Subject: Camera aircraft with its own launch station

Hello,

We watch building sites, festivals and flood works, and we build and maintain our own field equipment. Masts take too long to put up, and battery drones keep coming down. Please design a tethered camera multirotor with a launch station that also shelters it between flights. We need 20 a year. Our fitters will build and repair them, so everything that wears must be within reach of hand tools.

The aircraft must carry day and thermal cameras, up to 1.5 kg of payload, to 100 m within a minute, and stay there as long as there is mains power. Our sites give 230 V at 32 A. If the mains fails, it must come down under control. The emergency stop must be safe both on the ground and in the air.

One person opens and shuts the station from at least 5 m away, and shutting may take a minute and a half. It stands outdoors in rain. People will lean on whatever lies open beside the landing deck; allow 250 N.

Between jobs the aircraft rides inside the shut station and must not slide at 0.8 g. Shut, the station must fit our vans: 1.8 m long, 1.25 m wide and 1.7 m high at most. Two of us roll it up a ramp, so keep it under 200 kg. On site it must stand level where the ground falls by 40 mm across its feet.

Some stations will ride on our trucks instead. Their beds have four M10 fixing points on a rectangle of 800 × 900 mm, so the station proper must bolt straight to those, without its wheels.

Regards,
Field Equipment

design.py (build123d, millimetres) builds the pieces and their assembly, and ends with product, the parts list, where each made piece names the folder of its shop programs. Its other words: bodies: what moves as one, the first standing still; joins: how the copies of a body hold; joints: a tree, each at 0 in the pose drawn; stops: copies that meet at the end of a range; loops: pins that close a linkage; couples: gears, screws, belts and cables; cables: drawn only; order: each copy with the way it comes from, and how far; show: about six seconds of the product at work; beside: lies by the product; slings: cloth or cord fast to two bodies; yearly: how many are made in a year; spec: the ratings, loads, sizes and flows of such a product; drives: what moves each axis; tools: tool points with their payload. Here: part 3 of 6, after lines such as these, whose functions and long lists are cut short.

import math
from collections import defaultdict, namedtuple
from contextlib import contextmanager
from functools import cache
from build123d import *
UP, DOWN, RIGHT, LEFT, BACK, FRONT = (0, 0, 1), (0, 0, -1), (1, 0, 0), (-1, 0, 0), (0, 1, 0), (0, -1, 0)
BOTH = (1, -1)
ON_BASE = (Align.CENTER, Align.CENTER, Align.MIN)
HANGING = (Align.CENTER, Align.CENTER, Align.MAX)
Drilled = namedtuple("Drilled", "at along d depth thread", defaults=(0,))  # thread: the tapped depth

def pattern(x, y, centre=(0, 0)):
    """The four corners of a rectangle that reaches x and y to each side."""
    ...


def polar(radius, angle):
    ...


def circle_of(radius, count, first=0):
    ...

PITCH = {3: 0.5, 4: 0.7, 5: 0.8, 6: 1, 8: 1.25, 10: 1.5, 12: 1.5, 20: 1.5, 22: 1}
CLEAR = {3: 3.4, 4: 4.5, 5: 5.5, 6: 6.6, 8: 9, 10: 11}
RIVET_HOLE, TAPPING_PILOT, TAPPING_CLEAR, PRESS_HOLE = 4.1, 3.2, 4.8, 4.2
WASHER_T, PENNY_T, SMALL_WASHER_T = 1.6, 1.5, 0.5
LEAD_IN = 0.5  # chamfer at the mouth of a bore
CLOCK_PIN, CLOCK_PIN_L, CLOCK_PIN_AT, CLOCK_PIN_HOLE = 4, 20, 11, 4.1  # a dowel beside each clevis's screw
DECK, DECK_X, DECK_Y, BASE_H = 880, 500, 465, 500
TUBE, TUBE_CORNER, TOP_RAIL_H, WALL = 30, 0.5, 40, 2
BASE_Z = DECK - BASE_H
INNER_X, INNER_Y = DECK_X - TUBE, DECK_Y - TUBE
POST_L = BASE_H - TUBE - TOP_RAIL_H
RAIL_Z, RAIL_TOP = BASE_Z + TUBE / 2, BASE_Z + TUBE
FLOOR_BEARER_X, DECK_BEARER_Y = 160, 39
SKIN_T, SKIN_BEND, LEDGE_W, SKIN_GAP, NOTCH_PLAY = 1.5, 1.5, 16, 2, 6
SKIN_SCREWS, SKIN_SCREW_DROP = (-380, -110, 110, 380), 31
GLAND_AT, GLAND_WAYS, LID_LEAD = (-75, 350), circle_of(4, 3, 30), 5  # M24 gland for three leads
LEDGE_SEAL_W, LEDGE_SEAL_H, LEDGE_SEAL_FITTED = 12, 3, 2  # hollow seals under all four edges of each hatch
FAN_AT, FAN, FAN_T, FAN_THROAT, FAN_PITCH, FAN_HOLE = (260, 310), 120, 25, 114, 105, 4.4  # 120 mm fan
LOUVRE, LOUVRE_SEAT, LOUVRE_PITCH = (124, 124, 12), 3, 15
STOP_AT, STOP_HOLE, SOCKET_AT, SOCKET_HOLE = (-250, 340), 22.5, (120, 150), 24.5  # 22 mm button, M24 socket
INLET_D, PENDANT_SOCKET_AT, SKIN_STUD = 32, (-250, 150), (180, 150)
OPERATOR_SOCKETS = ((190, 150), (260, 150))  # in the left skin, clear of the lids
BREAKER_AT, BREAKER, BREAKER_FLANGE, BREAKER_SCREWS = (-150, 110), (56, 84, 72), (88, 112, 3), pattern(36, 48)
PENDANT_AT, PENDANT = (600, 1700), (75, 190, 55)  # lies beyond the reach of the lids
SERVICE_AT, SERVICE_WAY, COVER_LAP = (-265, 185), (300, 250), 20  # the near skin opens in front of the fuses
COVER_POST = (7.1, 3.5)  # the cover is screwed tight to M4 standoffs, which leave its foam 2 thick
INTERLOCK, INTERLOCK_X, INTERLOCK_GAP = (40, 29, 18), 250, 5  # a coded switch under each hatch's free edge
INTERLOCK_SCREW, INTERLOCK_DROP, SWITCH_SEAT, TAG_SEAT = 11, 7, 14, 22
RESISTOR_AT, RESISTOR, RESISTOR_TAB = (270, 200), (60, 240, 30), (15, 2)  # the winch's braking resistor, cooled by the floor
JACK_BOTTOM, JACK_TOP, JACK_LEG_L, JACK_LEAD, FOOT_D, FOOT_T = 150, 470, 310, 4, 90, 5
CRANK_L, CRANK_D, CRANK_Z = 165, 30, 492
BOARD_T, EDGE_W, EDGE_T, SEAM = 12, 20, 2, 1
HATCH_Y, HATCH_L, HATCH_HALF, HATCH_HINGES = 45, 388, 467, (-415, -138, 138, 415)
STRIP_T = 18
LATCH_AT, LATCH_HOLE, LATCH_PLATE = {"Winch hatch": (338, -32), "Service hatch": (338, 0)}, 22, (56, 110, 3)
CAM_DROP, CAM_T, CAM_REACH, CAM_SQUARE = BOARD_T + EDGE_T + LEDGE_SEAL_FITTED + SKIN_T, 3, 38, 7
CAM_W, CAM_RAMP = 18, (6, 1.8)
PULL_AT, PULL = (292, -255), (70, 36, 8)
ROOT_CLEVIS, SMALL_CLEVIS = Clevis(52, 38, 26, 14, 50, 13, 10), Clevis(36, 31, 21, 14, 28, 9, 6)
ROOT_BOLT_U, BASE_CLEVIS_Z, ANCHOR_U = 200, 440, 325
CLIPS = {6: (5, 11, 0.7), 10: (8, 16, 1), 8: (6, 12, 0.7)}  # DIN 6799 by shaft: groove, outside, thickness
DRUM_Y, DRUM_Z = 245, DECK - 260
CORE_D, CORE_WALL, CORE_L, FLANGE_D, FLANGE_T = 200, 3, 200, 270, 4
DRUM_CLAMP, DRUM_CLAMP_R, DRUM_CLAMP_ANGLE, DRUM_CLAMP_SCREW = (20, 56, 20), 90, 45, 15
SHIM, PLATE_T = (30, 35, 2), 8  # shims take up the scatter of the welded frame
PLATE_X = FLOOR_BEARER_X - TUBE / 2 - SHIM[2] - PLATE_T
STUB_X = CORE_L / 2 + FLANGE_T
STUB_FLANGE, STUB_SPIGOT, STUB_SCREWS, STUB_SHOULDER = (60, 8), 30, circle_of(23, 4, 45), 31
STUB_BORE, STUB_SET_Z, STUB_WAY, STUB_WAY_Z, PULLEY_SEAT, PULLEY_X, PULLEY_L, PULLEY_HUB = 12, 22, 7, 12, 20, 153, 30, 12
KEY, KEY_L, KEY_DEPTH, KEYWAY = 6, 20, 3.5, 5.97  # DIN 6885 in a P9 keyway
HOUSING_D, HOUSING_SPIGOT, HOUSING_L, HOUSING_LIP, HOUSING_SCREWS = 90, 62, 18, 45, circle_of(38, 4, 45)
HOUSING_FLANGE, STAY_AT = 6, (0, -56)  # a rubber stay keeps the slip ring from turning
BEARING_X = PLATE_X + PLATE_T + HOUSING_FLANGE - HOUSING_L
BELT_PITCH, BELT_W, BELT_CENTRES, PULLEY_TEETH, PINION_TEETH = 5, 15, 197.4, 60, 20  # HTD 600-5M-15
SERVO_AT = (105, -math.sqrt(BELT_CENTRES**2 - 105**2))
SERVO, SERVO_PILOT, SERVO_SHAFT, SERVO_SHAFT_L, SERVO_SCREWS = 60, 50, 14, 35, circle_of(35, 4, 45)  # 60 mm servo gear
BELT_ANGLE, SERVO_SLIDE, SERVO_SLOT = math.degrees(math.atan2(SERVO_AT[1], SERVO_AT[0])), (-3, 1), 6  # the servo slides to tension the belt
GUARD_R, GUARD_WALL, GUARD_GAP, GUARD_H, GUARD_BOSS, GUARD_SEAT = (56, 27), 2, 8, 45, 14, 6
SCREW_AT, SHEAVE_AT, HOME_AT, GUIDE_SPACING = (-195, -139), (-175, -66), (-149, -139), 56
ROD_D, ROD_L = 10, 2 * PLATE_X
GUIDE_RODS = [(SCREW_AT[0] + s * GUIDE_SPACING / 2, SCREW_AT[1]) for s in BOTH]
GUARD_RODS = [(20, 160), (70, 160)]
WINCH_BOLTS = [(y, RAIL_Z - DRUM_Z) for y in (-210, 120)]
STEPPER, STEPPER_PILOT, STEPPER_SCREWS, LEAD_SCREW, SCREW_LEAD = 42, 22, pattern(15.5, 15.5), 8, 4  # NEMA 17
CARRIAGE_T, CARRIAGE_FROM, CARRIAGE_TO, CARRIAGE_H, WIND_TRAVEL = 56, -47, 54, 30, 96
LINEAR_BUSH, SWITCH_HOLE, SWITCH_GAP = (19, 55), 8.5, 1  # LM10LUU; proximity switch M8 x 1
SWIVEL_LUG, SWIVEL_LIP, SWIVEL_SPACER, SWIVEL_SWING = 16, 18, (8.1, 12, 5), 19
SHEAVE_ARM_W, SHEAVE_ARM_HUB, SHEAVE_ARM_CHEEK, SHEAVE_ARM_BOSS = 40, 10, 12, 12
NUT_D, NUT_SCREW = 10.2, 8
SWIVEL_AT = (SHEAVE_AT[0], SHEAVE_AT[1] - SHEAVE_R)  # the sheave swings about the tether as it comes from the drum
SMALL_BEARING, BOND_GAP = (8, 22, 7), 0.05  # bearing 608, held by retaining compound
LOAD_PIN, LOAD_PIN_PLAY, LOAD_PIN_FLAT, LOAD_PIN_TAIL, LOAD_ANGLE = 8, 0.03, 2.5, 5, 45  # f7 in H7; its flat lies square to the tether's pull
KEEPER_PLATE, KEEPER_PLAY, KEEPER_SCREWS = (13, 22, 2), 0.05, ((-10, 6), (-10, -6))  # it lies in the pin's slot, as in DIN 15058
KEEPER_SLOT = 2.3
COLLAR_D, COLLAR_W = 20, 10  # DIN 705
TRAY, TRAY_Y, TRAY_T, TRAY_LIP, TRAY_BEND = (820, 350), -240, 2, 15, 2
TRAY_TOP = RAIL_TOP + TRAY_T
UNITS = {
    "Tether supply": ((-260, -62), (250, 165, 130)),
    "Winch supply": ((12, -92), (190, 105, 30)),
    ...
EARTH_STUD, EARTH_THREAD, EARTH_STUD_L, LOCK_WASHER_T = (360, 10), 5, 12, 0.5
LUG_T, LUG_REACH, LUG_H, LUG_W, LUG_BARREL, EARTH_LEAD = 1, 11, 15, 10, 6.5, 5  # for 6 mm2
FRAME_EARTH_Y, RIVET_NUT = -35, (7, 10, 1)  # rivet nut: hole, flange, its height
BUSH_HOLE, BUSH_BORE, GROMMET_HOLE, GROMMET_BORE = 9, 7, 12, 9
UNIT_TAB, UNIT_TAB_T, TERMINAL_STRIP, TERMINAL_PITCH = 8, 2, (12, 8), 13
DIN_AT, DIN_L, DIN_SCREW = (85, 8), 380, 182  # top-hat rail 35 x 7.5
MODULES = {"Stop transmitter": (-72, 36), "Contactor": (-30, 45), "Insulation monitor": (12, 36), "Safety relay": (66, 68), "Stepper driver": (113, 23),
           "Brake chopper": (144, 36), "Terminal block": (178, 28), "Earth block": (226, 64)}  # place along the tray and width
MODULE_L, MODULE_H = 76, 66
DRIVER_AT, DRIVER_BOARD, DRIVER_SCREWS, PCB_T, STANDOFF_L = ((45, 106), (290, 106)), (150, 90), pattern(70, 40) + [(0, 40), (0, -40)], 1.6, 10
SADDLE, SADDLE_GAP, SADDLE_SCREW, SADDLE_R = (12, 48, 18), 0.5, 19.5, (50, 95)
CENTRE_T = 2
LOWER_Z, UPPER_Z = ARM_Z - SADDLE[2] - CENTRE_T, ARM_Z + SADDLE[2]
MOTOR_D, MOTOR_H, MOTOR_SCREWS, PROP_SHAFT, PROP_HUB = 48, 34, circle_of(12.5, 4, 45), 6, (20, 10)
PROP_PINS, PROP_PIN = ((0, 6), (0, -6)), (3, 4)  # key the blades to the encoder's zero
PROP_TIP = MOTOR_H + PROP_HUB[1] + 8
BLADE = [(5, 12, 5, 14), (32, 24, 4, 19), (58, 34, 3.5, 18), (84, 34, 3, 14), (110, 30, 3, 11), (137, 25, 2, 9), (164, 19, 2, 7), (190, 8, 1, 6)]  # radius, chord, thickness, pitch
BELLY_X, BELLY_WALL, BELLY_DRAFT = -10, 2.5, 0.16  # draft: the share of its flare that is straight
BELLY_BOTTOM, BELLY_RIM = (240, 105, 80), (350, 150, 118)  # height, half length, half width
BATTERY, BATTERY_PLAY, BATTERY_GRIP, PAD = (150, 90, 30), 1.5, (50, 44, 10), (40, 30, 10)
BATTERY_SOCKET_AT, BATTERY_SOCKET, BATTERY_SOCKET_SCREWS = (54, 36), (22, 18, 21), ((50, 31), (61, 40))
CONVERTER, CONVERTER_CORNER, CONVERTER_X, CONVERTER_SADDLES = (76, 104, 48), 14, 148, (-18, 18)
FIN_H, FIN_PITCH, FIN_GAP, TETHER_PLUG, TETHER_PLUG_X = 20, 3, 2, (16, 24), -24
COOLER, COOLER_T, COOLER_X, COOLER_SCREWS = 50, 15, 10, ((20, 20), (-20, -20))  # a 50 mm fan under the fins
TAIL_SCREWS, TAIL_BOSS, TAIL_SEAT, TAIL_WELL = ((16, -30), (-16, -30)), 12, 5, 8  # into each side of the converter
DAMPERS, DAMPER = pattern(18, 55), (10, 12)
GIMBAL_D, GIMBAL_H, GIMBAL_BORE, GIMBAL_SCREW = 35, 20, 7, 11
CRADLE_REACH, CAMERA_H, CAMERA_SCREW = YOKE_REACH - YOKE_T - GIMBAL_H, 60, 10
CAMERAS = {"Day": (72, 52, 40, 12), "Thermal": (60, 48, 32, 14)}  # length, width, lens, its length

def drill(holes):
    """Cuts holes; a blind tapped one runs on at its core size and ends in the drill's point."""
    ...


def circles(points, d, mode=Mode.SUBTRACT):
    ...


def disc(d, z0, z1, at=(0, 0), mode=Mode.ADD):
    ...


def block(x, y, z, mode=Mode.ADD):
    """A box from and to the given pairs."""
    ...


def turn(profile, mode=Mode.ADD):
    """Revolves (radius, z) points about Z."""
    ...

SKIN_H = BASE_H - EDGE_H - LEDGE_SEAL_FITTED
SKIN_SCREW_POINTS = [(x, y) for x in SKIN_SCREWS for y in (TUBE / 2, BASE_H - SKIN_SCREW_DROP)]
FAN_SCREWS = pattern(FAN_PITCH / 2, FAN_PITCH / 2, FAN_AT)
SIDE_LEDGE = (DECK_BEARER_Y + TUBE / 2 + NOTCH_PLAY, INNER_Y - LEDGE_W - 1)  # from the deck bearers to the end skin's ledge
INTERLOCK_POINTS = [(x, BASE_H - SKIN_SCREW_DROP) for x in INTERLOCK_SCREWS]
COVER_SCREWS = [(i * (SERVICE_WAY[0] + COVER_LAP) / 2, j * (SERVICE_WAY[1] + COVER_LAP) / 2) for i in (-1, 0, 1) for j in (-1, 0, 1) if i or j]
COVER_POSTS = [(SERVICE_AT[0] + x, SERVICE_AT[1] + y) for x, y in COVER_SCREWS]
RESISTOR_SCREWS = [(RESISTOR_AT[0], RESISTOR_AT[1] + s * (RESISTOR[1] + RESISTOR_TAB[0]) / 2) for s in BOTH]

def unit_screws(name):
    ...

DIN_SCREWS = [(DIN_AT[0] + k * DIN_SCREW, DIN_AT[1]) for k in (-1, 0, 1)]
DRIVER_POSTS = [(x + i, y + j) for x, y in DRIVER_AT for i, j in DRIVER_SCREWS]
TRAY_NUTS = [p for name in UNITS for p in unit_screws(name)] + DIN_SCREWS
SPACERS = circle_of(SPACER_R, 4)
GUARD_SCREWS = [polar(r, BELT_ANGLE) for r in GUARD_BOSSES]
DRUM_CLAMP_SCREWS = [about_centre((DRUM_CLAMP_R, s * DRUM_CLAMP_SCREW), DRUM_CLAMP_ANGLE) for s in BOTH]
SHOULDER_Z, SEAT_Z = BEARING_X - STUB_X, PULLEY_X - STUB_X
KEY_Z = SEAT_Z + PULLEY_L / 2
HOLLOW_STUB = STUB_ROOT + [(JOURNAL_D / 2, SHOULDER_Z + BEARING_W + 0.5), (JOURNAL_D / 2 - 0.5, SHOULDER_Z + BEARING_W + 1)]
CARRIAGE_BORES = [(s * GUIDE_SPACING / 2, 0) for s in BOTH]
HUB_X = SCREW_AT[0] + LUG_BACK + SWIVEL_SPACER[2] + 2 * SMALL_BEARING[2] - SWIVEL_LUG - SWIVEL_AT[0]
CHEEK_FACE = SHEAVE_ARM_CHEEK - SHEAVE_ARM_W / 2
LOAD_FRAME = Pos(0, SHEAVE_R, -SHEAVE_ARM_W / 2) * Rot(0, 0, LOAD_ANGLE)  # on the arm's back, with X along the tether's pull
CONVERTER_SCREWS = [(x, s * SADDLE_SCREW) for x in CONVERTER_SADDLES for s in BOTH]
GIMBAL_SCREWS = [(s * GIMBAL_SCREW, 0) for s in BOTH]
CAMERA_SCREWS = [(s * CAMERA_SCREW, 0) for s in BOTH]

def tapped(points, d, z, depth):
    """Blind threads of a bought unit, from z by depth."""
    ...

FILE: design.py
@cache
def make_jack_crank():
    with BuildPart() as crank:
        disc(16, JACK_BOTTOM + 20, CRANK_Z)
        disc(30, JACK_TOP - 10, JACK_TOP - 6.1)
        disc(CRANK_D + 4, JACK_TOP + 0.1, CRANK_Z + CRANK_D / 2 + 2)
        with BuildSketch(Plane(origin=(0, 0, CRANK_Z), x_dir=BACK, z_dir=RIGHT)):
            Circle(CRANK_D / 2)
        extrude(amount=CRANK_L)
        fillet(crank.edges().sort_by(Axis.X)[-1], 8)
    return crank.part


@cache
def make_latch_body():
    """Stands on the hatch's top face."""
    with BuildPart() as latch:
        with BuildSketch():
            RectangleRounded(*LATCH_PLATE[:2], 12)
        extrude(amount=LATCH_PLATE[2])
        disc(LATCH_HOLE, -BOARD_T - 3, 0)
        Hole(5.05)
    return latch.part


LATCH_HOLES = [Drilled((0, 0, -CAM_DROP - CAM_T), UP, 5, 10)]


@cache
def make_latch_handle():
    with BuildPart() as handle:
        disc(10, -CAM_DROP, LATCH_PLATE[2] + 4)
        Box(CAM_SQUARE, CAM_SQUARE, CAM_DROP + CAM_T, align=HANGING)
        disc(26, LATCH_PLATE[2] + 0.1, LATCH_PLATE[2] + 8)
        with BuildSketch(Plane.XY.offset(LATCH_PLATE[2] + 4)):
            SlotOverall(76, 14, rotation=90)
        extrude(amount=14)
        block((-0.8, 0.8), (-4, 4), (LATCH_PLATE[2] + 4, LATCH_PLATE[2] + 18), Mode.SUBTRACT)  # keyway
        drill(LATCH_HOLES)
    return handle.part


@cache
def make_latch_cam():
    """A ramp all round its tip draws the hatch down on its seals."""
    width, drop = CAM_RAMP
    with BuildPart() as cam:
        for z, inset in ((-drop, 0), (0, width)):
            with BuildSketch(Plane.XY.offset(z)):
                SlotCenterPoint((CAM_REACH / 2, 0), (CAM_REACH, 0), CAM_W - 2 * inset)
        loft()
        with BuildSketch(Plane.XY.offset(-drop)):
            SlotCenterPoint((CAM_REACH / 2, 0), (CAM_REACH, 0), CAM_W)
        extrude(amount=drop - CAM_T)
        disc(CAM_W - 1, -CAM_T, 0)
        Box(CAM_SQUARE, CAM_SQUARE, CAM_T, align=HANGING, mode=Mode.SUBTRACT)
    return cam.part


@cache
def make_flush_pull():
    length, width, lap = PULL
    with BuildPart() as pull:
        with BuildSketch():
            RectangleRounded(length, width, 6)
        extrude(amount=1.5)
        with BuildSketch():
            RectangleRounded(length - lap, width - lap, 6)
        extrude(amount=1 - BOARD_T)
        with BuildSketch(Plane.XY.offset(1.5)):
            RectangleRounded(length - 2 * lap, width - 2 * lap, 4)
        extrude(amount=2 - BOARD_T, mode=Mode.SUBTRACT)
    return pull.part


@cache
def make_grommet():
    r, lip = GROMMET_HOLE / 2, 1.5
    with BuildPart() as grommet:
        turn([(GROMMET_BORE / 2, -lip), (r + lip, -lip), (r + lip, 0), (r, 0), (r, CENTRE_T), (r + lip, CENTRE_T), (r + lip, CENTRE_T + lip), (GROMMET_BORE / 2, CENTRE_T + lip)])
    return grommet.part


@cache
def make_lead_gland():
    """Its flange lies outside the skin, under z = 0."""
    with BuildPart() as gland:
        disc(30, -2.5, 0)
        disc(24, 0, 15)
        with Locations(*GLAND_WAYS):
            Hole(LID_LEAD / 2)
    return gland.part


@cache
def make_fan():
    with BuildPart() as fan:
        with BuildSketch():
            RectangleRounded(FAN, FAN, 6)
            Circle(FAN_THROAT / 2, mode=Mode.SUBTRACT)
            Circle(22)
            with PolarLocations(38, 7):
                Rectangle(42, 3, rotation=15)
            circles(pattern(FAN_PITCH / 2, FAN_PITCH / 2), FAN_HOLE)
        extrude(amount=FAN_T)
    return fan.part


@cache
def make_louvre():
    """Its slats slope out and down, toward -Y."""
    width, height, depth = LOUVRE
    with BuildPart() as louvre:
        with BuildSketch():
            RectangleRounded(width, height, 6)
        extrude(amount=depth)
        with BuildSketch(Plane.YZ):
            with GridLocations(LOUVRE_PITCH, 0, 7, 1):
                Polygon((depth - 3, 0), (-3, depth), (-depth, depth), (0, 0), align=None)
        extrude(amount=FAN_PITCH / 2 - 7, both=True, mode=Mode.SUBTRACT)
        for point in pattern(FAN_PITCH / 2, FAN_PITCH / 2):
            disc(CLEAR[4], 0, depth, point, Mode.SUBTRACT)
            disc(9, LOUVRE_SEAT, depth, point, Mode.SUBTRACT)
    return louvre.part


@cache
def make_breaker():
    """Its flange lies outside the skin, on z = 0."""
    with BuildPart() as breaker:
        with BuildSketch():
            RectangleRounded(*BREAKER_FLANGE[:2], 6)
            circles(BREAKER_SCREWS, CLEAR[4])
        extrude(amount=BREAKER_FLANGE[2])
        with BuildSketch():
            RectangleRounded(*BREAKER[:2], 3)
        extrude(amount=-BREAKER[2])
        block((-18, 18), (-22.5, 22.5), (0, BREAKER_FLANGE[2] + 4))
        block((-16, 16), (0, 8), (0, BREAKER_FLANGE[2] + 12))
    return breaker.part


@cache
def make_breaker_window():
    with BuildPart() as window:
        for inset, mode in ((0, Mode.ADD), (2, Mode.SUBTRACT)):
            with BuildSketch():
                RectangleRounded(BREAKER[0] - 2 * inset, BREAKER[1] - 2 * inset, 5 - inset)
            extrude(amount=16 - inset, mode=mode)
    return window.part


PENDANT_STOP_Y = 55
PENDANT_HOLES = tapped([(0, PENDANT_STOP_Y)], 22, PENDANT[2], -14)


@cache
def make_pendant():
    """Two hold-to-run buttons, open and close, and a gland toward -Y."""
    with BuildPart() as pendant:
        with BuildSketch():
            RectangleRounded(*PENDANT[:2], 10)
        extrude(amount=PENDANT[2])
        fillet(pendant.edges().group_by(Axis.Z)[-1], 4)
        for y in (-10, -55):
            disc(29, PENDANT[2], PENDANT[2] + 8, (0, y))
        with BuildSketch(Plane.XZ.offset(PENDANT[1] / 2)):
            circles([(0, PENDANT[2] / 2)], 18, Mode.ADD)
        extrude(amount=20)
        drill(PENDANT_HOLES)
    return pendant.part


@cache
def make_stop_button():
    """Its thread points to -Z, through the skin."""
    with BuildPart() as button:
        turn([(0, -12), (11, -12), (11, 0), (15, 0), (15, 12), (9, 12), (9, 18), (20, 18), (20, 25), (14, 30), (0, 31)])
    return button.part


@cache
def make_stop_contacts():
    with BuildPart() as contacts:
        Box(30, 42, 45, align=ON_BASE)
        disc(22, 0, 14, mode=Mode.SUBTRACT)
    return contacts.part


@cache
def make_socket(d):
    r = d / 2
    with BuildPart() as socket:
        turn([(0, -28), (r - 3, -28), (r - 3, -12), (r, -12), (r, 0), (r + 4, 0), (r + 4, 8), (r - 2, 8), (r - 2, -8), (0, -8)])
    return socket.part


@cache
def make_hatch_switch():
    """On the skin, about the line of its screws; it reads the tag before its face."""
    width, height, depth = INTERLOCK
    with BuildPart() as switch:
        with BuildSketch():
            with Locations((0, -INTERLOCK_DROP)):
                RectangleRounded(width, height, 3)
        extrude(amount=depth)
        for s in BOTH:
            disc(TAPPING_CLEAR, 0, depth, (s * INTERLOCK_SCREW, 0), Mode.SUBTRACT)
            disc(9, SWITCH_SEAT, depth, (s * INTERLOCK_SCREW, 0), Mode.SUBTRACT)
    return switch.part


@cache
def make_hatch_tag():
    width, height, depth = INTERLOCK
    with BuildPart() as tag:
        with BuildSketch():
            RectangleRounded(depth, width, 3)
        extrude(amount=height)
        for s in BOTH:
            disc(TAPPING_CLEAR, 0, height, (0, s * INTERLOCK_SCREW), Mode.SUBTRACT)
            disc(9, TAG_SEAT, height, (0, s * INTERLOCK_SCREW), Mode.SUBTRACT)
    return tag.part

@cache
def make_brake_resistor():
    """A ribbed aluminium case with a screw tab at each end."""
    (width, length, height), (tab, t) = RESISTOR, RESISTOR_TAB
    with BuildPart() as resistor:
        with BuildSketch():
            RectangleRounded(width, length + 2 * tab, 3)
            circles([(x - RESISTOR_AT[0], y - RESISTOR_AT[1]) for x, y in RESISTOR_SCREWS], CLEAR[4])
        extrude(amount=t)
        Box(width, length, height, align=ON_BASE)
        with Locations((0, 0, height)):
            with GridLocations(width / 6, 0, 5, 1):
                Box(4, length, 2, align=HANGING, mode=Mode.SUBTRACT)
    return resistor.part


def strip_y(name):
    (_, y), size = UNITS[name]
    return math.copysign(size[1] / 2 - TERMINAL_STRIP[0], DIN_AT[1] - y)


@cache
def make_unit(name):
    """A cased unit with cooling slots, a covered terminal strip toward the top-hat rail and a screw tab at each end."""
    length, width, height = UNITS[name][1]
    with BuildPart() as unit:
        with BuildSketch():
            RectangleRounded(length + 4 * UNIT_TAB, 30, 4)
            circles([(s * (length / 2 + UNIT_TAB), 0) for s in BOTH], CLEAR[4])
        extrude(amount=UNIT_TAB_T)
        with BuildSketch():
            RectangleRounded(length, width, 3)
        extrude(amount=height)
        with BuildSketch(Plane.XY.offset(height)):
            with GridLocations(length / 9, 0, 7, 1):
                Rectangle(5, width / 3)
        extrude(amount=-2, mode=Mode.SUBTRACT)
        with Locations((0, strip_y(name), height)):
            Box(length - 10, *TERMINAL_STRIP, align=ON_BASE)
    return unit.part


@cache
def make_din_rail():
    half = [(13.5, 0), (13.5, 6.5), (17.5, 6.5), (17.5, 7.5), (12.5, 7.5), (12.5, 1)]
    with BuildPart() as rail:
        with BuildSketch(Plane.YZ):
            Polygon(*half, *[(-y, z) for y, z in reversed(half)], align=None)
        extrude(amount=DIN_L / 2, both=True)
        drill([Drilled((x - DIN_AT[0], 0, 0), UP, CLEAR[4], 1) for x, _ in DIN_SCREWS])
    return rail.part


@cache
def make_module(name):
    """Its foot clips round the rail's lips."""
    half = [(17.5, 7.5), (17.5, 6.5), (17, 6.5), (17.5, 3), (MODULE_L / 2, 3), (MODULE_L / 2, MODULE_H - 18), (22, MODULE_H - 18), (22, MODULE_H)]
    with BuildPart() as module:
        with BuildSketch(Plane.YZ):
            Polygon(*half, *[(-y, z) for y, z in reversed(half)], align=None)
        extrude(amount=MODULES[name][1] / 2, both=True)
    return module.part


@cache
def make_case(length, width, height, corner=3):
    with BuildPart() as case:
        with BuildSketch():
            RectangleRounded(length, width, corner)
        extrude(amount=height)
    return case.part


def threads(holes):
    return [{"male": False, "d": h.d, "pitch": PITCH[h.d], "from": list(h.at), "to": list(Vector(h.at) + Vector(h.along) * (h.thread or h.depth))} for h in holes]


def male(d, pitch, z0, z1):
    return [{"male": True, "d": d, "pitch": pitch, "from": [0, 0, z0], "to": [0, 0, z1]}]


def female(d, pitch, z0, z1):
    return [{**male(d, pitch, z0, z1)[0], "male": False}]


SERVO_HOLES, STEPPER_HOLES = tapped(SERVO_SCREWS, 5, 0, -11), tapped(STEPPER_SCREWS, 3, 0, -5)
SERVO_L, STEPPER_L = 225, 40


@cache
def make_servo():
    """Planetary gear, motor, brake and encoder behind the flange at z = 0."""
    with BuildPart() as servo:
        for z0, z1 in ((-12, 0), (-195, -62)):
            with BuildSketch(Plane.XY.offset(z0)):
                RectangleRounded(SERVO, SERVO, 5)
            extrude(amount=z1 - z0)
        disc(SERVO - 2, -SERVO_L, -12)
        disc(SERVO_PILOT - 0.04, 0, 3)
        disc(SERVO_SHAFT + 0.1, -30, 3, mode=Mode.SUBTRACT)
        drill(SERVO_HOLES)
    return servo.part


@cache
def make_servo_shaft():
    with BuildPart() as shaft:
        disc(SERVO_SHAFT, -29.9, SERVO_SHAFT_L)
        block((0, SERVO_SHAFT / 2 + 2), (-2.5, 2.5), (SERVO_SHAFT_L - 27.5, SERVO_SHAFT_L - 2.5))
    return shaft.part


def pulley_d(teeth):
    return teeth * BELT_PITCH / math.pi - 1.14


def pulley_set_hole(hub, bore):
    return Drilled((0, hub / 2, PULLEY_L - PULLEY_HUB / 2), FRONT, 5, (hub - bore) / 2 + 1)


PULLEYS = {PULLEY_TEETH: (PULLEY_SEAT, KEY, 2.8, 40), PINION_TEETH: (SERVO_SHAFT, 5, 2.3, 28)}  # bore, keyway, its depth, hub


@cache
def make_pulley(teeth):
    bore, key, depth, hub = PULLEYS[teeth]
    with BuildPart() as pulley:
        with BuildSketch():
            Circle(pulley_d(teeth) / 2)
            circles(circle_of(pulley_d(teeth) / 2 - 0.6, teeth), 3)
        extrude(amount=BELT_W + 3)
        disc(hub, BELT_W + 3, PULLEY_L)
        if teeth == PINION_TEETH:
            for z in (0, BELT_W + 2):
                disc(pulley_d(teeth) + 6, z, z + 1)
        Hole(bore / 2)
        block((0, bore / 2 + depth), (-key / 2, key / 2), (0, PULLEY_L), Mode.SUBTRACT)
        drill([pulley_set_hole(hub, bore)])
    return pulley.part


@cache
def make_belt():
    """Its back; the teeth lie in the pulleys' grooves."""
    large, small = pulley_d(PULLEY_TEETH) / 2, pulley_d(PINION_TEETH) / 2
    lean = math.degrees(math.acos((large - small) / BELT_CENTRES))
    with BuildPart() as belt:
        with BuildSketch():
            for more, mode in ((1.7, Mode.ADD), (0, Mode.SUBTRACT)):
                (a, b), (c, d) = polar(large + more, lean), polar(small + more, lean)
                with BuildLine():
                    ThreePointArc((a, b), (-large - more, 0), (a, -b))
                    Line((a, -b), (BELT_CENTRES + c, -d))
                    ThreePointArc((BELT_CENTRES + c, -d), (BELT_CENTRES + small + more, 0), (BELT_CENTRES + c, d))
                    Line((BELT_CENTRES + c, d), (a, b))
                make_face(mode=mode)
        extrude(amount=BELT_W)
    return belt.part


SLIP_RING_L, SLIP_RING_TAB, SLIP_RING_SPIGOT = 64, 2, 25
SLIP_RING_X, STUB_END = PLATE_X + PLATE_T + DAMPER[1], STUB_X + HOLLOW_STUB[-1][1]


@cache
def make_slip_ring_case():
    """It rides on its rotor's bearings; only its tab is held."""
    with BuildPart() as case:
        with BuildSketch():
            SlotCenterPoint((STAY_AT[0] / 2, STAY_AT[1] / 2), STAY_AT, 14)
            circles([STAY_AT], CLEAR[3])
        extrude(amount=SLIP_RING_TAB)
        disc(54, 0, SLIP_RING_L)
        disc(30.1, 0, 50, mode=Mode.SUBTRACT)
    return case.part


@cache
def make_slip_ring_rotor():
    shoulder = STUB_END - SLIP_RING_X
    with BuildPart() as rotor:
        disc(30, shoulder, 49.9)
        disc(STUB_BORE - 0.04, shoulder - SLIP_RING_SPIGOT, shoulder)
    return rotor.part


@cache
def make_stepper():
    with BuildPart() as stepper:
        Box(STEPPER, STEPPER, STEPPER_L, align=HANGING)
        chamfer(stepper.edges().filter_by(Axis.Z), 4)
        disc(STEPPER_PILOT - 0.04, 0, 2)
        disc(LEAD_SCREW + 0.1, -30, 2, mode=Mode.SUBTRACT)
        drill(STEPPER_HOLES)
    return stepper.part


@cache
def make_lead_screw():
    with BuildPart() as screw:
        disc(LEAD_SCREW, -29.9, 2 * PLATE_X + PLATE_T)
        disc(LEAD_SCREW - BOND_GAP, 0, 2 * (PLATE_X + PLATE_T))
    return screw.part


@cache
def make_lead_nut():
    with BuildPart() as nut:
        disc(22, 0, 3.5)
        disc(NUT_D, -12, 0)
        Hole(LEAD_SCREW / 2 + 0.05)
        drill([Drilled((0, s * NUT_SCREW, 0), UP, CLEAR[3], 3.5) for s in BOTH])
    return nut.part


LOAD_PIN_COLLAR = -CHEEK_FACE - SMALL_BEARING[2] / 2


@cache
def make_load_pin():
    """Its collar bears on the sheave arm at z = 0; it measures along X, square to its keeper's slot."""
    seat, shank, back = LOAD_PIN_COLLAR + SMALL_BEARING[2], (LOAD_PIN - LOAD_PIN_PLAY) / 2, -SHEAVE_ARM_CHEEK - LOAD_PIN_TAIL
    groove, _, clip = CLIPS[LOAD_PIN]
    with BuildPart() as pin:
        turn([(0, back), (shank - LEAD_IN, back), (shank, back + LEAD_IN), (shank, 0), (6, 0), (6, LOAD_PIN_COLLAR), (4, LOAD_PIN_COLLAR), (4, seat), (groove / 2, seat),
              (groove / 2, seat + clip + 0.05), (4, seat + clip + 0.05), (4, seat + 3), (0, seat + 3)])
        block((-LOAD_PIN, -LOAD_PIN_FLAT), (-LOAD_PIN, LOAD_PIN), (-SHEAVE_ARM_CHEEK - KEEPER_SLOT, -SHEAVE_ARM_CHEEK), Mode.SUBTRACT)
    return pin.part


COLLAR_HOLES = [Drilled((0, COLLAR_D / 2, COLLAR_W / 2), FRONT, 5, COLLAR_D / 2 - 4)]


@cache
def make_stop_collar():
    with BuildPart() as collar:
        disc(COLLAR_D, 0, COLLAR_W)
        Hole(ROD_D / 2)
        drill(COLLAR_HOLES)
    return collar.part


HOME_SWITCH_L = 40


@cache
def make_home_switch():
    """Its sensing face lies on z = 0."""
    with BuildPart() as switch:
        disc(8, 0, HOME_SWITCH_L)
    return switch.part


GUIDE_SHAFT_HOLES = tapped([(0, 0)], 5, 0, 12) + tapped([(0, 0)], 5, ROD_L, -12)


@cache
def make_guide_shaft():
    with BuildPart() as shaft:
        disc(ROD_D, 0, ROD_L)
        chamfer(shaft.edges().filter_by(GeomType.CIRCLE), LEAD_IN)
        drill(GUIDE_SHAFT_HOLES)
    return shaft.part


MOTOR_HOLES = tapped(MOTOR_SCREWS, 3, 0, 5)


@cache
def make_motor_stator():
    with BuildPart() as stator:
        turn([(0, 0), (MOTOR_D / 2 - 2, 0), (MOTOR_D / 2, 6), (MOTOR_D / 2 - 4, 6), (MOTOR_D / 2 - 4, MOTOR_H - 5), (2.05, MOTOR_H - 5), (2.05, 6), (0, 6)])
        drill(MOTOR_HOLES)
    return stator.part


@cache
def make_motor_rotor():
    r, tip = MOTOR_D / 2, PROP_TIP
    with BuildPart() as rotor:
        turn([(0, 6.1), (2, 6.1), (2, MOTOR_H - 4.9), (r - 3.5, MOTOR_H - 4.9), (r - 3.5, 6.5), (r, 6.5), (r, MOTOR_H - 4), (r - 7, MOTOR_H),
              (PROP_SHAFT / 2, MOTOR_H), (PROP_SHAFT / 2, tip), (0, tip)])
        for point in PROP_PINS:
            disc(PROP_PIN[0], MOTOR_H, MOTOR_H + PROP_PIN[1], point)
    return rotor.part


@cache
def make_propeller(hand):
    with BuildPart() as blade:
        for r, chord, thickness, pitch in BLADE:
            with BuildSketch(Plane.YZ.offset(r)):
                Ellipse(chord / 2, thickness / 2, rotation=hand * pitch)
        loft()
    with BuildPart() as propeller:
        Cylinder(PROP_HUB[0] / 2, PROP_HUB[1], rotation=(0, 0, 90))
        for angle in (0, 180):
            add(blade.part, rotation=(0, 0, angle))
        Hole(PROP_SHAFT / 2 + 0.02)
        with Locations(*PROP_PINS):
            Hole(PROP_PIN[0] / 2 + 0.05)
    return propeller.part


COOLER_POINTS = [(COOLER_X + x, y) for x, y in COOLER_SCREWS]
CONVERTER_HOLES = (tapped(CONVERTER_SCREWS, 3, 0, -11) + tapped(COOLER_POINTS, 3, -CONVERTER[2], 7) + tapped([(TETHER_PLUG_X, 0)], 12, -CONVERTER[2], 10)
                   + [Drilled((x, s * CONVERTER[1] / 2, z + SADDLE[2]), (0, -s, 0), 3, 9) for s in BOTH for x, z in TAIL_SCREWS])


@cache
def make_converter():
    """Fins run across it over the fan."""
    length, width, height = CONVERTER
    with BuildPart() as converter:
        with BuildSketch():
            RectangleRounded(length, width, CONVERTER_CORNER)
        extrude(amount=-height)
        with Locations((COOLER_X, 0, -height)):
            with GridLocations(FIN_PITCH, 0, 12, 1):
                Box(FIN_GAP, width, FIN_H, align=ON_BASE, mode=Mode.SUBTRACT)
        drill(CONVERTER_HOLES)
    return converter.part


@cache
def make_converter_fan():
    with BuildPart() as fan:
        with BuildSketch():
            RectangleRounded(COOLER, COOLER, 4)
            Circle(COOLER / 2 - 1.5, mode=Mode.SUBTRACT)
            Circle(11)
            with PolarLocations(17, 7):
                Rectangle(15, 1.5, rotation=15)
            circles(pattern(*COOLER_SCREWS[0]), CLEAR[3])
        extrude(amount=COOLER_T)
    return fan.part


@cache
def make_battery():
    """Its contacts look up from a recess at one corner; a finger goes round the bar in its underside."""
    (length, width, height), (x, y) = BATTERY, BATTERY_SOCKET_AT
    with BuildPart() as battery:
        with BuildSketch():
            RectangleRounded(length, width, 3)
        extrude(amount=height)
        block((x - BELLY_X - BATTERY_SOCKET[0] / 2 - 1, length), (y - BATTERY_SOCKET[1] / 2 - 1, width), (LOWER_Z - BATTERY_SOCKET[2] - BELLY_BOTTOM[0], height), Mode.SUBTRACT)
        Box(*BATTERY_GRIP, align=ON_BASE, mode=Mode.SUBTRACT)
        Box(8, BATTERY_GRIP[1], 2, align=ON_BASE)
    return battery.part


BATTERY_SOCKET_HOLES = tapped([(x - BATTERY_SOCKET_AT[0], y - BATTERY_SOCKET_AT[1]) for x, y in BATTERY_SOCKET_SCREWS], 3, 0, -7)


@cache
def make_battery_socket():
    with BuildPart() as socket:
        with BuildSketch():
            RectangleRounded(*BATTERY_SOCKET[:2], 2)
        extrude(amount=-BATTERY_SOCKET[2])
        drill(BATTERY_SOCKET_HOLES)
    return socket.part


GIMBAL_STATOR_HOLES, GIMBAL_ROTOR_HOLES = tapped(GIMBAL_SCREWS, 3, 0, 6), tapped(GIMBAL_SCREWS, 3, GIMBAL_H, -5)


@cache
def make_gimbal_stator():
    with BuildPart() as stator:
        disc(GIMBAL_D, 0, 7)
        disc(26.9, 7, GIMBAL_H - 6.1)
        Hole(GIMBAL_BORE / 2)
        drill(GIMBAL_STATOR_HOLES)
    return stator.part


@cache
def make_gimbal_rotor():
    with BuildPart() as rotor:
        disc(GIMBAL_D, 7.5, GIMBAL_H)
        disc(27, 7.5, GIMBAL_H - 6, mode=Mode.SUBTRACT)
        Hole(GIMBAL_BORE / 2)
        drill(GIMBAL_ROTOR_HOLES)
    return rotor.part


CAMERA_HOLES = tapped(CAMERA_SCREWS, 3, -CAMERA_H / 2, 6)


@cache
def make_camera(kind):
    length, width, lens, lens_l = CAMERAS[kind]
    with BuildPart() as camera:
        with BuildSketch(Plane.YZ):
            RectangleRounded(width, CAMERA_H, 5)
        extrude(amount=length / 2, both=True)
        with BuildSketch(Plane.YZ.offset(length / 2)):
            Circle(lens / 2 + 2)
            Circle(lens / 2, mode=Mode.SUBTRACT)
        extrude(amount=lens_l / 2)
        drill(CAMERA_HOLES)
    return camera.part


@cache
def make_lens(kind):
    _, _, d, length = CAMERAS[kind]
    with BuildPart() as lens:
        turn([(0, 0), (d / 2, 0), (d / 2, length), (d / 2 - 2, length), (d / 2 - 3, length - 3), (0, length - 2)])
    return lens.part


# ======== Where each copy goes, on which body, and in which order

PLACES, BODIES, ORDER = defaultdict(list), defaultdict(list, base=[]), [[]]
JOINS, JOINTS, LOOPS, COUPLES, STOPS, DRIVES, SLINGS, CABLES = ([] for _ in range(8))
FLIP = Rot(180, 0, 0)


def spot(frame, *point):
    return [round(v, 3) for v in (frame * Pos(*point)).position]


def heading(frame, direction=UP):
    return [round(v, 6) for v in (frame * Pos(*direction)).position - frame.position]


def facing(origin, z, x=None):
    return Plane(origin=origin, x_dir=x, z_dir=z).location


def copy(piece, at, body):
    PLACES[piece].append(at)
    name = f"{piece}-{len(PLACES[piece])}"
    BODIES[body].append(name)
    return name


def latest(piece, back=0):
    return f"{piece}-{len(PLACES[piece]) - back}"


def step(copies, way=None, travel=0, then=(), **more):
    if then:
        way, more = None, {"path": [[travel * v for v in way], *map(list, then)]}
    ORDER[-1].append({"put": copies, **({"from": list(way), "travel": travel} if way and ORDER[-1] else {}), **more})


def fit(piece, at, body, way=None, travel=150, then=()):
    """One copy, which comes along its own Z unless another way is given; then: the rest of its way, outward."""
    name = copy(piece, at, body)
    step([name], way or heading(at), travel, then)
    return name


def fasten(piece, frame, points, z, body, travel=60, then=()):
    """Screws, nuts or rivets that stand on the frame's level z and come along its Z."""
    names = [copy(piece, frame * Pos(*p, z), body) for p in points]
    step(names, heading(frame), travel, then)
    return names


def join(kind, a, *others):
    JOINS.extend([a, b, kind] for b in others)


@contextmanager
def group(name, way=None, travel=0, **more):
    ORDER.append([])
    yield
    steps = ORDER.pop()
    first = not any("put" in s for s in ORDER[-1])
    ORDER[-1].append({"group": name, "steps": steps})
    step(["@" + name], None if first else way, travel, **more)


def joint(name, kind, on, frame, axis=UP, moves=None, **more):
    JOINTS.append({"name": name, "type": kind, "on": on, "moves": moves or name, "at": spot(frame, 0, 0, 0), "axis": heading(frame, axis), **more})


def drive(name, by, rated, peak, speed, brake=False):
    DRIVES.append({"joint": name, "by": by, "rated": rated, "peak": peak, "speed": speed, "brake": brake})


HOME = Location()
WALLS = {"right": (0, DECK_X), "far": (90, DECK_Y), "left": (180, DECK_X), "near": (270, DECK_Y)}
LID = {name: Rot(0, 0, angle) * Pos(root, 0, DECK) for name, (angle, root) in WALLS.items()}
SKIN = {name: lid * facing((-TUBE, 0, -BASE_H), LEFT, FRONT) for name, lid in LID.items()}
SIDES, ENDS = ("right", "left"), ("far", "near")
ALONG_WALL = Rot(0, 0, -90)
TOP_RAILS = {}


def build_frame():
    """TIG-welded aluminium tube."""
    bottom, top = {}, TOP_RAILS
    for name, lid in LID.items():
        piece = "Side bottom rail" if name in SIDES else "End bottom rail"
        bottom[name] = fit(piece, lid * Pos(-TUBE / 2, 0, RAIL_Z - DECK) * ALONG_WALL, "base", UP)
    for s in BOTH:
        join("weld", fit("Floor bearer", Pos(s * FLOOR_BEARER_X, 0, RAIL_Z) * Rot(0, 0, 90), "base", UP), *[bottom[e] for e in ENDS])
    upright, posts = Rot(0, -90, 0), defaultdict(list)
    for name, lid in LID.items():
        posts[name].append(fit("Middle post", lid * Pos(-TUBE / 2, 0, RAIL_TOP + POST_L / 2 - DECK) * ALONG_WALL * upright, "base", UP))
    for side in SIDES:
        for end in ENDS:
            x, y = spot(LID[side], -TUBE / 2, 0, 0)[0], spot(LID[end], -TUBE / 2, 0, 0)[1]
            post = fit("Corner post", Pos(x, y, RAIL_TOP + POST_L / 2) * Rot(0, 0, WALLS[side][0] - 90) * upright, "base", UP)
            posts[side].append(post)
            posts[end].append(post)
    for name, lid in LID.items():
        top[name] = fit("Side top rail" if name in SIDES else "End top rail", lid * Pos(-TUBE / 2, 0, -TOP_RAIL_H / 2) * ALONG_WALL, "base", UP)
    for rails in (bottom, top):
        for name, rail in rails.items():
            join("weld", rail, *posts[name], *[rails[e] for e in ENDS if name in SIDES])
    for s in BOTH:
        join("weld", fit("Deck bearer", Rot(0, 0, 90 - 90 * s) * Pos(0, DECK_BEARER_Y, DECK - STRIP_T - TUBE / 2), "base", UP), *[top[e] for e in SIDES])
    for skin in SKIN.values():
        sleeves("Rail sleeve", skin, [(0, BASE_CLEVIS_Z - BASE_Z)], 0, TUBE)
    for s in BOTH:
        sleeves("Rail sleeve", winch_face(s * FLOOR_BEARER_X, -1), seen(WINCH_BOLTS, -1), TUBE / 2, TUBE)
    join("crimp", fit("Rivet nut M5", FRAME_EARTH * Pos(0, 0, -RIVET_NUT[2]), "base"), "Floor bearer-1")
    for lid in LID.values():
        at = lid * facing((0, 0, BASE_CLEVIS_Z - DECK), RIGHT, UP)
        pinned_clevis("Root clevis", at, "base")
        bolt(at * FLIP * Pos(0, 0, TUBE), 45, "base")


def pinned_clevis(piece, at, body):
    """Its dowel stands out of its foot and keeps it from turning."""
    with group(f"{piece.lower()} {len(PLACES[piece]) + 1}", heading(at), 60):
        join("press", fit(piece, at, body), fit("Clevis dowel", at * Pos(CLOCK_PIN_AT, 0, ROOT_CLEVIS.base - CLOCK_PIN_L), body, travel=60))


def winch_face(x, way=1):
    """On the drum's axis at x, with Z along it; its X is the product's y."""
    return facing((x, DRUM_Y, DRUM_Z), RIGHT, BACK) * (HOME if way > 0 else Rot(0, 180, 0))


def seen(points, way):
    """Winch points as they lie in the frame that faces that way."""
    return [(way * y, z) for y, z in points]


def bearing(piece, at, inner_body, outer_body, way=None):
    rings = [copy(f"{piece} inner ring", at, inner_body), copy(f"{piece} outer ring", at, outer_body)]
    step(rings, way or heading(at), 80)
    return rings


def bush(at, body, wall):
    join("glue", fit("Cable bush", at, body, travel=10), wall)


DRUM_END, SWIVEL = winch_face(-STUB_X, -1), winch_face(0) * Pos(*SWIVEL_AT)


def build_drum():
    stubs, rings = {}, {}
    for way, piece in ((1, "Drive stub"), (-1, "Hollow stub")):
        face = winch_face(way * STUB_X, way)
        with group(piece.lower(), heading(face), 60):
            stubs[way] = fit(piece, face, "drum")
            fit("Drum flange", face * Pos(0, 0, -FLANGE_T), "drum", heading(face, DOWN))
            fasten("Cap screw M5x12", face * FLIP, STUB_SCREWS, FLANGE_T, "drum")
            rings[way] = bearing("Drum bearing", face * Pos(0, 0, SHOULDER_Z), "drum", "base")
            join("press", stubs[way], rings[way][0])
        if way > 0:
            fasten("Drum spacer", face * FLIP, SPACERS, FLANGE_T, "drum")
        fasten("Cap screw M6x16", face, SPACERS, 0, "drum")
        if way > 0:
            core = fit("Drum core", Pos(0, DRUM_Y, DRUM_Z), "drum", LEFT, 250)
    join("glue", core, "Drum flange-1", "Drum flange-2")
    fit("Drum clamp", DRUM_END * Rot(0, 0, DRUM_CLAMP_ANGLE) * Pos(DRUM_CLAMP_R, 0, 0), "drum")
    fasten("Button screw M4x25", DRUM_END, DRUM_CLAMP_SCREWS, DRUM_CLAMP[2], "drum")
    step([copy("Tether coil", winch_face(-CORE_L / 2), "drum")], in_place="wound")
    return stubs, rings


def build_carriage():
    body, face, axle = "level wind", winch_face(CARRIAGE_T / 2) * Pos(*SCREW_AT), winch_face(0) * Pos(*SHEAVE_AT)
    carriage = fit("Carriage", face * Pos(0, 0, -CARRIAGE_T), body)
    join("glue", carriage, *fasten("Linear bushing", face, CARRIAGE_BORES, -(CARRIAGE_T + LINEAR_BUSH[1]) / 2, body))
    nut = fit("Lead nut", face, body)
    fasten("Cap screw M3x12", face, [(0, s * NUT_SCREW) for s in BOTH], 3.5, body)
    hub, spacer, width = SWIVEL * facing((HUB_X, 0, 0), LEFT, BACK), SWIVEL_SPACER[2], SMALL_BEARING[2]
    for k in range(2):
        join("glue", carriage, bearing("Small bearing", hub * Pos(0, 0, spacer + k * width), "sheave arm", body)[1])
    fit("Swivel spacer", hub, "sheave arm", heading(hub, DOWN), 30)
    with group("sheave arm", UP, 100):
        fit("Sheave arm", SWIVEL, "sheave arm")
        back = SWIVEL * LOAD_FRAME
        fit("Load pin", back * Pos(0, 0, SHEAVE_ARM_CHEEK), "sheave arm")
        fit("Keeper plate", back * FLIP, "sheave arm", heading(back, LEFT), 20)
        fasten("Button screw M3x8", back * FLIP, KEEPER_SCREWS, KEEPER_PLATE[2], "sheave arm")
        with group("sheave", RIGHT, 40):
            sheave = fit("Sheave", axle, "sheave")
            join("glue", sheave, bearing("Small bearing", axle * Pos(0, 0, -width / 2), "sheave arm", "sheave")[1])
        fit("E-clip 6", axle * Pos(0, 0, width / 2), "sheave arm", BACK, 60)
    fit("Swivel spacer", hub * Pos(0, 0, spacer + 2 * width), "sheave arm")
    fit("Button screw M8x35", hub * Pos(0, 0, 2 * (spacer + width)), "sheave arm")
    joint("sheave arm", "hinge", body, SWIVEL, RIGHT, range=[-SWIVEL_SWING, SWIVEL_SWING], holds_by="load")  # the tether leans 16 degrees at most
    joint("sheave", "hinge", "sheave arm", axle)
    STOPS.extend({"joint": "sheave arm", "at": s * SWIVEL_SWING, "between": ["Sheave arm-1", carriage]} for s in BOTH)
    return nut


def stop_collar(x):
    at = winch_face(x) * Pos(*GUIDE_RODS[0])
    collar = fit("Stop collar", at, "base", LEFT, 300)
    fit("Set screw M5x8", at * facing((0, ROD_D / 2 + 8 - 0.01, COLLAR_W / 2), BACK), "base", travel=20)
    return collar


HOME_SWITCH = winch_face(-CARRIAGE_T / 2 - WIND_TRAVEL - SWITCH_GAP, -1) * Pos(*seen([HOME_AT], -1)[0])


def build_winch():
    plates, outside = {}, {way: winch_face(way * (PLATE_X + PLATE_T), way) for way in BOTH}
    plates[1] = fit("Winch plate", winch_face(PLATE_X), "base")
    servo_face, screw_face = winch_face(PLATE_X) * Pos(*SERVO_AT), winch_face(-PLATE_X - PLATE_T) * Pos(*SCREW_AT)
    servo = [copy("Winch servo", servo_face, "base"), copy("Winch servo shaft", servo_face, "pinion")]
    step(servo, LEFT, 80)
    fasten("Washer M5", servo_face, SERVO_SCREWS, PLATE_T, "base")
    fasten("Cap screw M5x16", servo_face, SERVO_SCREWS, PLATE_T + 1, "base")
    for piece, points in (("Guide shaft", GUIDE_RODS), ("Winch rod", GUARD_RODS)):
        for point in points:
            fit(piece, winch_face(-PLATE_X) * Pos(*point), "base", LEFT)
    fasten("Cap screw M5x16", outside[1], GUIDE_RODS + GUARD_RODS, 0, "base")
    with group("drum", LEFT, 300):
        stubs, rings = build_drum()
    collars = [stop_collar(CARRIAGE_T / 2 + WIND_TRAVEL)]
    with group("carriage", LEFT, 250):
        nut = build_carriage()
    collars.append(stop_collar(-CARRIAGE_T / 2 - WIND_TRAVEL - COLLAR_W))
    with group("stepper plate", LEFT, 350):
        plates[-1] = fit("Winch plate", winch_face(-PLATE_X - PLATE_T), "base")
        stepper = [copy("Stepper", screw_face, "base"), copy("Lead screw", screw_face, "lead screw")]
        step(stepper, LEFT, 320)
        fasten("Cap screw M3x12", screw_face, STEPPER_SCREWS, PLATE_T, "base")
        fit("Home switch", HOME_SWITCH, "base")
        fasten("Switch nut", outside[-1], seen([HOME_AT], -1), 0, "base")
        fasten("Switch nut", winch_face(-PLATE_X), [HOME_AT], 0, "base")
        fasten("Damper", outside[-1], [STAY_AT], 0, "base")
        fasten("Cap screw M3x12", winch_face(-PLATE_X), [STAY_AT], 0, "base")
    fasten("Cap screw M5x16", outside[-1], seen(GUIDE_RODS + GUARD_RODS, -1), 0, "base")
    join("glue", plates[1], bearing("Small bearing", winch_face(PLATE_X + 1) * Pos(*SCREW_AT), "lead screw", "base")[1])
    join("glue", stepper[1], BODIES["lead screw"][-1])
    for way in BOTH:
        fit("Bearing housing", winch_face(way * BEARING_X, way) * FLIP, "base", heading(outside[way]))
        fasten("Button screw M5x16", outside[way], HOUSING_SCREWS, HOUSING_FLANGE, "base")
    end = winch_face(-SLIP_RING_X, -1)
    step([copy("Slip ring", end, "base"), copy("Slip ring rotor", end, "drum")], LEFT, 100)
    fasten("Button screw M3x6", end, [STAY_AT], SLIP_RING_TAB, "base")
    stub = PLACES["Hollow stub"][0]
    fit("Set screw M5x8", stub * facing((STUB_BORE / 2 - 0.02 + 8, 0, STUB_SET_Z), RIGHT), "drum", travel=300)
    key = fit("Key", winch_face(STUB_X) * facing((PULLEY_SEAT / 2 - KEY_DEPTH, 0, KEY_Z), RIGHT, UP), "drum")
    join("press", key, stubs[1])
    wheels = []
    hub_inward = winch_face(PULLEY_X + PULLEY_L - PULLEY_HUB) * Pos(*SERVO_AT) * FLIP
    for piece, teeth, at, body in (("Drum pulley", PULLEY_TEETH, winch_face(PULLEY_X), "drum"), ("Servo pulley", PINION_TEETH, hub_inward, "pinion")):
        wheels.append(fit(piece, at, body, RIGHT))
        fit("Set screw M5x8", at * facing((0, PULLEYS[teeth][0] / 2 + 8 - 0.01, PULLEY_L - PULLEY_HUB / 2), BACK), body)
    belt = copy("Belt", winch_face(PULLEY_X + 1.5) * Rot(0, 0, BELT_ANGLE), "base")
    step([belt], in_place="wound")  # endless: it is slipped on while the servo is slid toward the drum
    fit("Belt guard", outside[1] * Rot(0, 0, BELT_ANGLE), "base", travel=60)
    fasten("Cap screw M5x12", outside[1], GUARD_SCREWS, GUARD_SEAT, "base")
    joint("drum", "hinge", "base", winch_face(0))
    joint("pinion", "hinge", "base", servo_face)
    joint("level wind", "slide", "base", screw_face, range=[-WIND_TRAVEL, WIND_TRAVEL])
    joint("lead screw", "hinge", "base", screw_face)
    COUPLES.append({"follows": "pinion", "drive": "drum", "between": wheels[::-1], "belt": belt})
    COUPLES.append({"follows": "lead screw", "drive": "level wind", "ratio": -360 / SCREW_LEAD, "between": [stepper[1], nut], "unit": True})
    STOPS.extend({"joint": "level wind", "at": s * WIND_TRAVEL, "between": ["Carriage-1", collar]} for s, collar in zip(BOTH, collars))
    drive("drum", servo, 17, 25, 1200, True)  # the drive limits the peak to 245 N in the tether: 350 N on the load pin, 70 MPa in the battery door, 140 MPa in the legs
    drive("level wind", stepper, 100, 150, 15)


def through_skin(piece, skin, point, nut):
    fit(piece, skin * Pos(*point) * FLIP, "base")
    fit(nut, skin * Pos(*point, SKIN_T), "base")


def bolted_to_skin(screw, skin, points, outside, inside):
    fasten(screw, skin * FLIP, [(x, -y) for x, y in points], outside, "base")
    fasten("Lock nut M4", skin, points, SKIN_T + inside, "base")


def screwed_and_earthed(face, points, z, travel=60, then=(), screw="Tapping screw 4.2x9.5"):
    """Under the first screw a toothed washer bites through the coat."""
    fasten("Toothed washer M4", face, points[:1], z, "base", travel, then)
    fasten(screw, face, points[:1], z + LOCK_WASHER_T, "base", travel, then)
    fasten(screw, face, points[1:], z, "base", travel, then)


SEALS = {"Ledge seal": (2 * HATCH_HALF - 4, LEDGE_SEAL_W), "Side ledge seal": (SIDE_LEDGE[1] - SIDE_LEDGE[0] + 5, LEDGE_SEAL_W), "Hinge seal": (2 * (INNER_X - LEDGE_W), 8)}
SKIN_EARTH = SKIN["right"] * Pos(*SKIN_STUD, SKIN_T)


def fit_side_skin(skin, mains):
    panel = fit("Mains skin" if mains else "Side skin", skin, "base")
    for s in BOTH:
        middle = s * (SIDE_LEDGE[1] - SEALS["Side ledge seal"][0] / 2)
        join("glue", fit("Side ledge seal", skin * facing((middle, SKIN_H, LEDGE_W - LEDGE_SEAL_W / 2), BACK, RIGHT), "base"), panel)
    fit("Fan", skin * Pos(*FAN_AT, SKIN_T), "base")
    fit("Louvre", skin * Pos(*FAN_AT) * Rot(0, 180, 0), "base")
    bolted_to_skin("Button screw M4x35", skin, FAN_SCREWS, LOUVRE_SEAT, FAN_T)
    through_skin("Stop button", skin, STOP_AT, "Stop contacts")
    if not mains:
        for point in (SOCKET_AT, *OPERATOR_SOCKETS):
            through_skin("Network socket", skin, point, "Socket nut")
        return
    through_skin("Mains inlet", skin, SOCKET_AT, "Inlet nut")
    through_skin("Pendant socket", skin, PENDANT_SOCKET_AT, "Socket nut")
    face = skin * Pos(*BREAKER_AT) * Rot(0, 180, 0)
    step([copy("Breaker", face, "base"), copy("Breaker window", face * Pos(0, 0, BREAKER_FLANGE[2]), "base")], heading(face), 100)
    bolted_to_skin("Button screw M4x12", skin, [(BREAKER_AT[0] + x, BREAKER_AT[1] + y) for x, y in BREAKER_SCREWS], BREAKER_FLANGE[2], 0)
    join("press", panel, fit("Earth stud", SKIN_EARTH * Pos(0, 0, -SKIN_T), "base", heading(skin, DOWN), 20))
    earth_point(SKIN_EARTH, 0, "Lock nut M5")

def fit_end_skin(skin, service):
    panel = fit("Service skin" if service else "End skin", skin, "base")
    join("glue", panel, fit("Ledge seal", skin * facing((0, SKIN_H, LEDGE_W - LEDGE_SEAL_W / 2), BACK, RIGHT), "base"))
    if service:
        posts = [copy("Cover standoff", skin * Pos(*p, SKIN_T) * FLIP, "base") for p in COVER_POSTS]
        step(posts, heading(skin), 20)
        join("press", panel, *posts)


def fit_service_cover(skin):
    """It comes off from outside, whatever stands on the hatches."""
    face = skin * Pos(*SERVICE_AT, SKIN_T - COVER_POST[1]) * FLIP
    with group("service cover", heading(face), 60):
        join("glue", fit("Service cover", face, "base"), fit("Cover gasket", face * FLIP, "base"))
    screwed_and_earthed(face, COVER_SCREWS, SKIN_T, 20, screw="Button screw M4x6")


def build_skins():
    for name in ENDS + SIDES:
        skin, side = SKIN[name], name in SIDES
        with group(f"{name} skin", path=[heading(skin, (0, 0, 40 if side else 10)), [0, 0, (-1 if side else 1) * (BASE_H + 50)]]):
            if side:
                fit_side_skin(skin, name == "right")
            else:
                fit_end_skin(skin, name == "near")
        screwed_and_earthed(skin, SKIN_SCREW_POINTS, SKIN_T, 45 if side else 20, [(0, 0, BASE_H)] if side else ())
        fit("Lead gland", skin * Pos(*GLAND_AT), "base", heading(skin, DOWN))
        fit("Socket nut", skin * Pos(*GLAND_AT, SKIN_T), "base", travel=22, then=[(0, 0, BASE_H)])
    for name in ENDS:
        fit("Hatch switch", SKIN[name] * Pos(INTERLOCK_X, BASE_H - SKIN_SCREW_DROP, SKIN_T), "base", travel=40)
        fasten("Tapping screw 4.2x32", SKIN[name], INTERLOCK_POINTS, SKIN_T + SWITCH_SEAT, "base", 40)
    fit_service_cover(SKIN["near"])


def bolt(at, length, body, black="", then=(), penny=False):
    """penny: a wide washer spreads a clevis's pull on the plywood."""
    fit("Penny washer M8" if penny else "Washer M8", at, body, travel=20, then=then)
    fit(f"{black}button screw".capitalize() + f" M8x{length}", at * Pos(0, 0, PENNY_T if penny else WASHER_T), body, travel=length + 1, then=then)


TRAY_FACE, FRAME_EARTH = Pos(0, TRAY_Y, TRAY_TOP), Pos(FLOOR_BEARER_X, FRAME_EARTH_Y, RAIL_TOP + RIVET_NUT[2])


def build_tray():
    tray = fit("Tray", TRAY_FACE * Pos(0, 0, -TRAY_T), "base")
    posts = [copy("Standoff", TRAY_FACE * Pos(*p, -TRAY_T), "base") for p in DRIVER_POSTS]
    step(posts, DOWN, 20)
    join("press", tray, *posts, *fasten("Clinch nut M4", TRAY_FACE * FLIP, [(x, -y) for x, y in TRAY_NUTS], TRAY_T, "base"))
    for name, (centre, _) in UNITS.items():
        fit(name, TRAY_FACE * Pos(*centre), "base")
        fasten("Button screw M4x6", TRAY_FACE, unit_screws(name), UNIT_TAB_T, "base", 100)
    rail = fit("DIN rail", TRAY_FACE * Pos(*DIN_AT), "base")
    fasten("Button screw M4x6", TRAY_FACE, DIN_SCREWS, 1, "base")
    for name, (x, _) in MODULES.items():
        join("snap", fit(name, TRAY_FACE * Pos(x, DIN_AT[1]), "base"), rail)
    for centre in DRIVER_AT:
        fit("Lid driver board", TRAY_FACE * Pos(*centre, STANDOFF_L - TRAY_T), "base")
    fasten("Button screw M3x6", TRAY_FACE, DRIVER_POSTS, STANDOFF_L - TRAY_T + PCB_T, "base")
    earth = TRAY_FACE * Pos(*EARTH_STUD)
    join("press", tray, fit("Earth stud", earth * Pos(0, 0, -TRAY_T), "base", DOWN, 20))
    earth_point(earth, 180, "Lock nut M5")


def earth_point(at, angle, fastener, then=()):
    """Each lug has a fastener to itself."""
    fit("Toothed washer M5", at, "base", then=then)
    fit("Earth lug", at * Rot(0, 0, angle) * Pos(LUG_REACH / 2, 0, LOCK_WASHER_T), "base", then=then)
    fit(fastener, at * Pos(0, 0, LOCK_WASHER_T + LUG_T), "base", then=then)


def sleeves(piece, frame, points, z, size, then=()):
    """Crush sleeves, flush with the tube's face at the frame's level z."""
    step([copy(piece, frame * Pos(*p, z - (size - WALL) / 2) * Rot(0, 90, 0), "base") for p in points], heading(frame), size + 10, then)
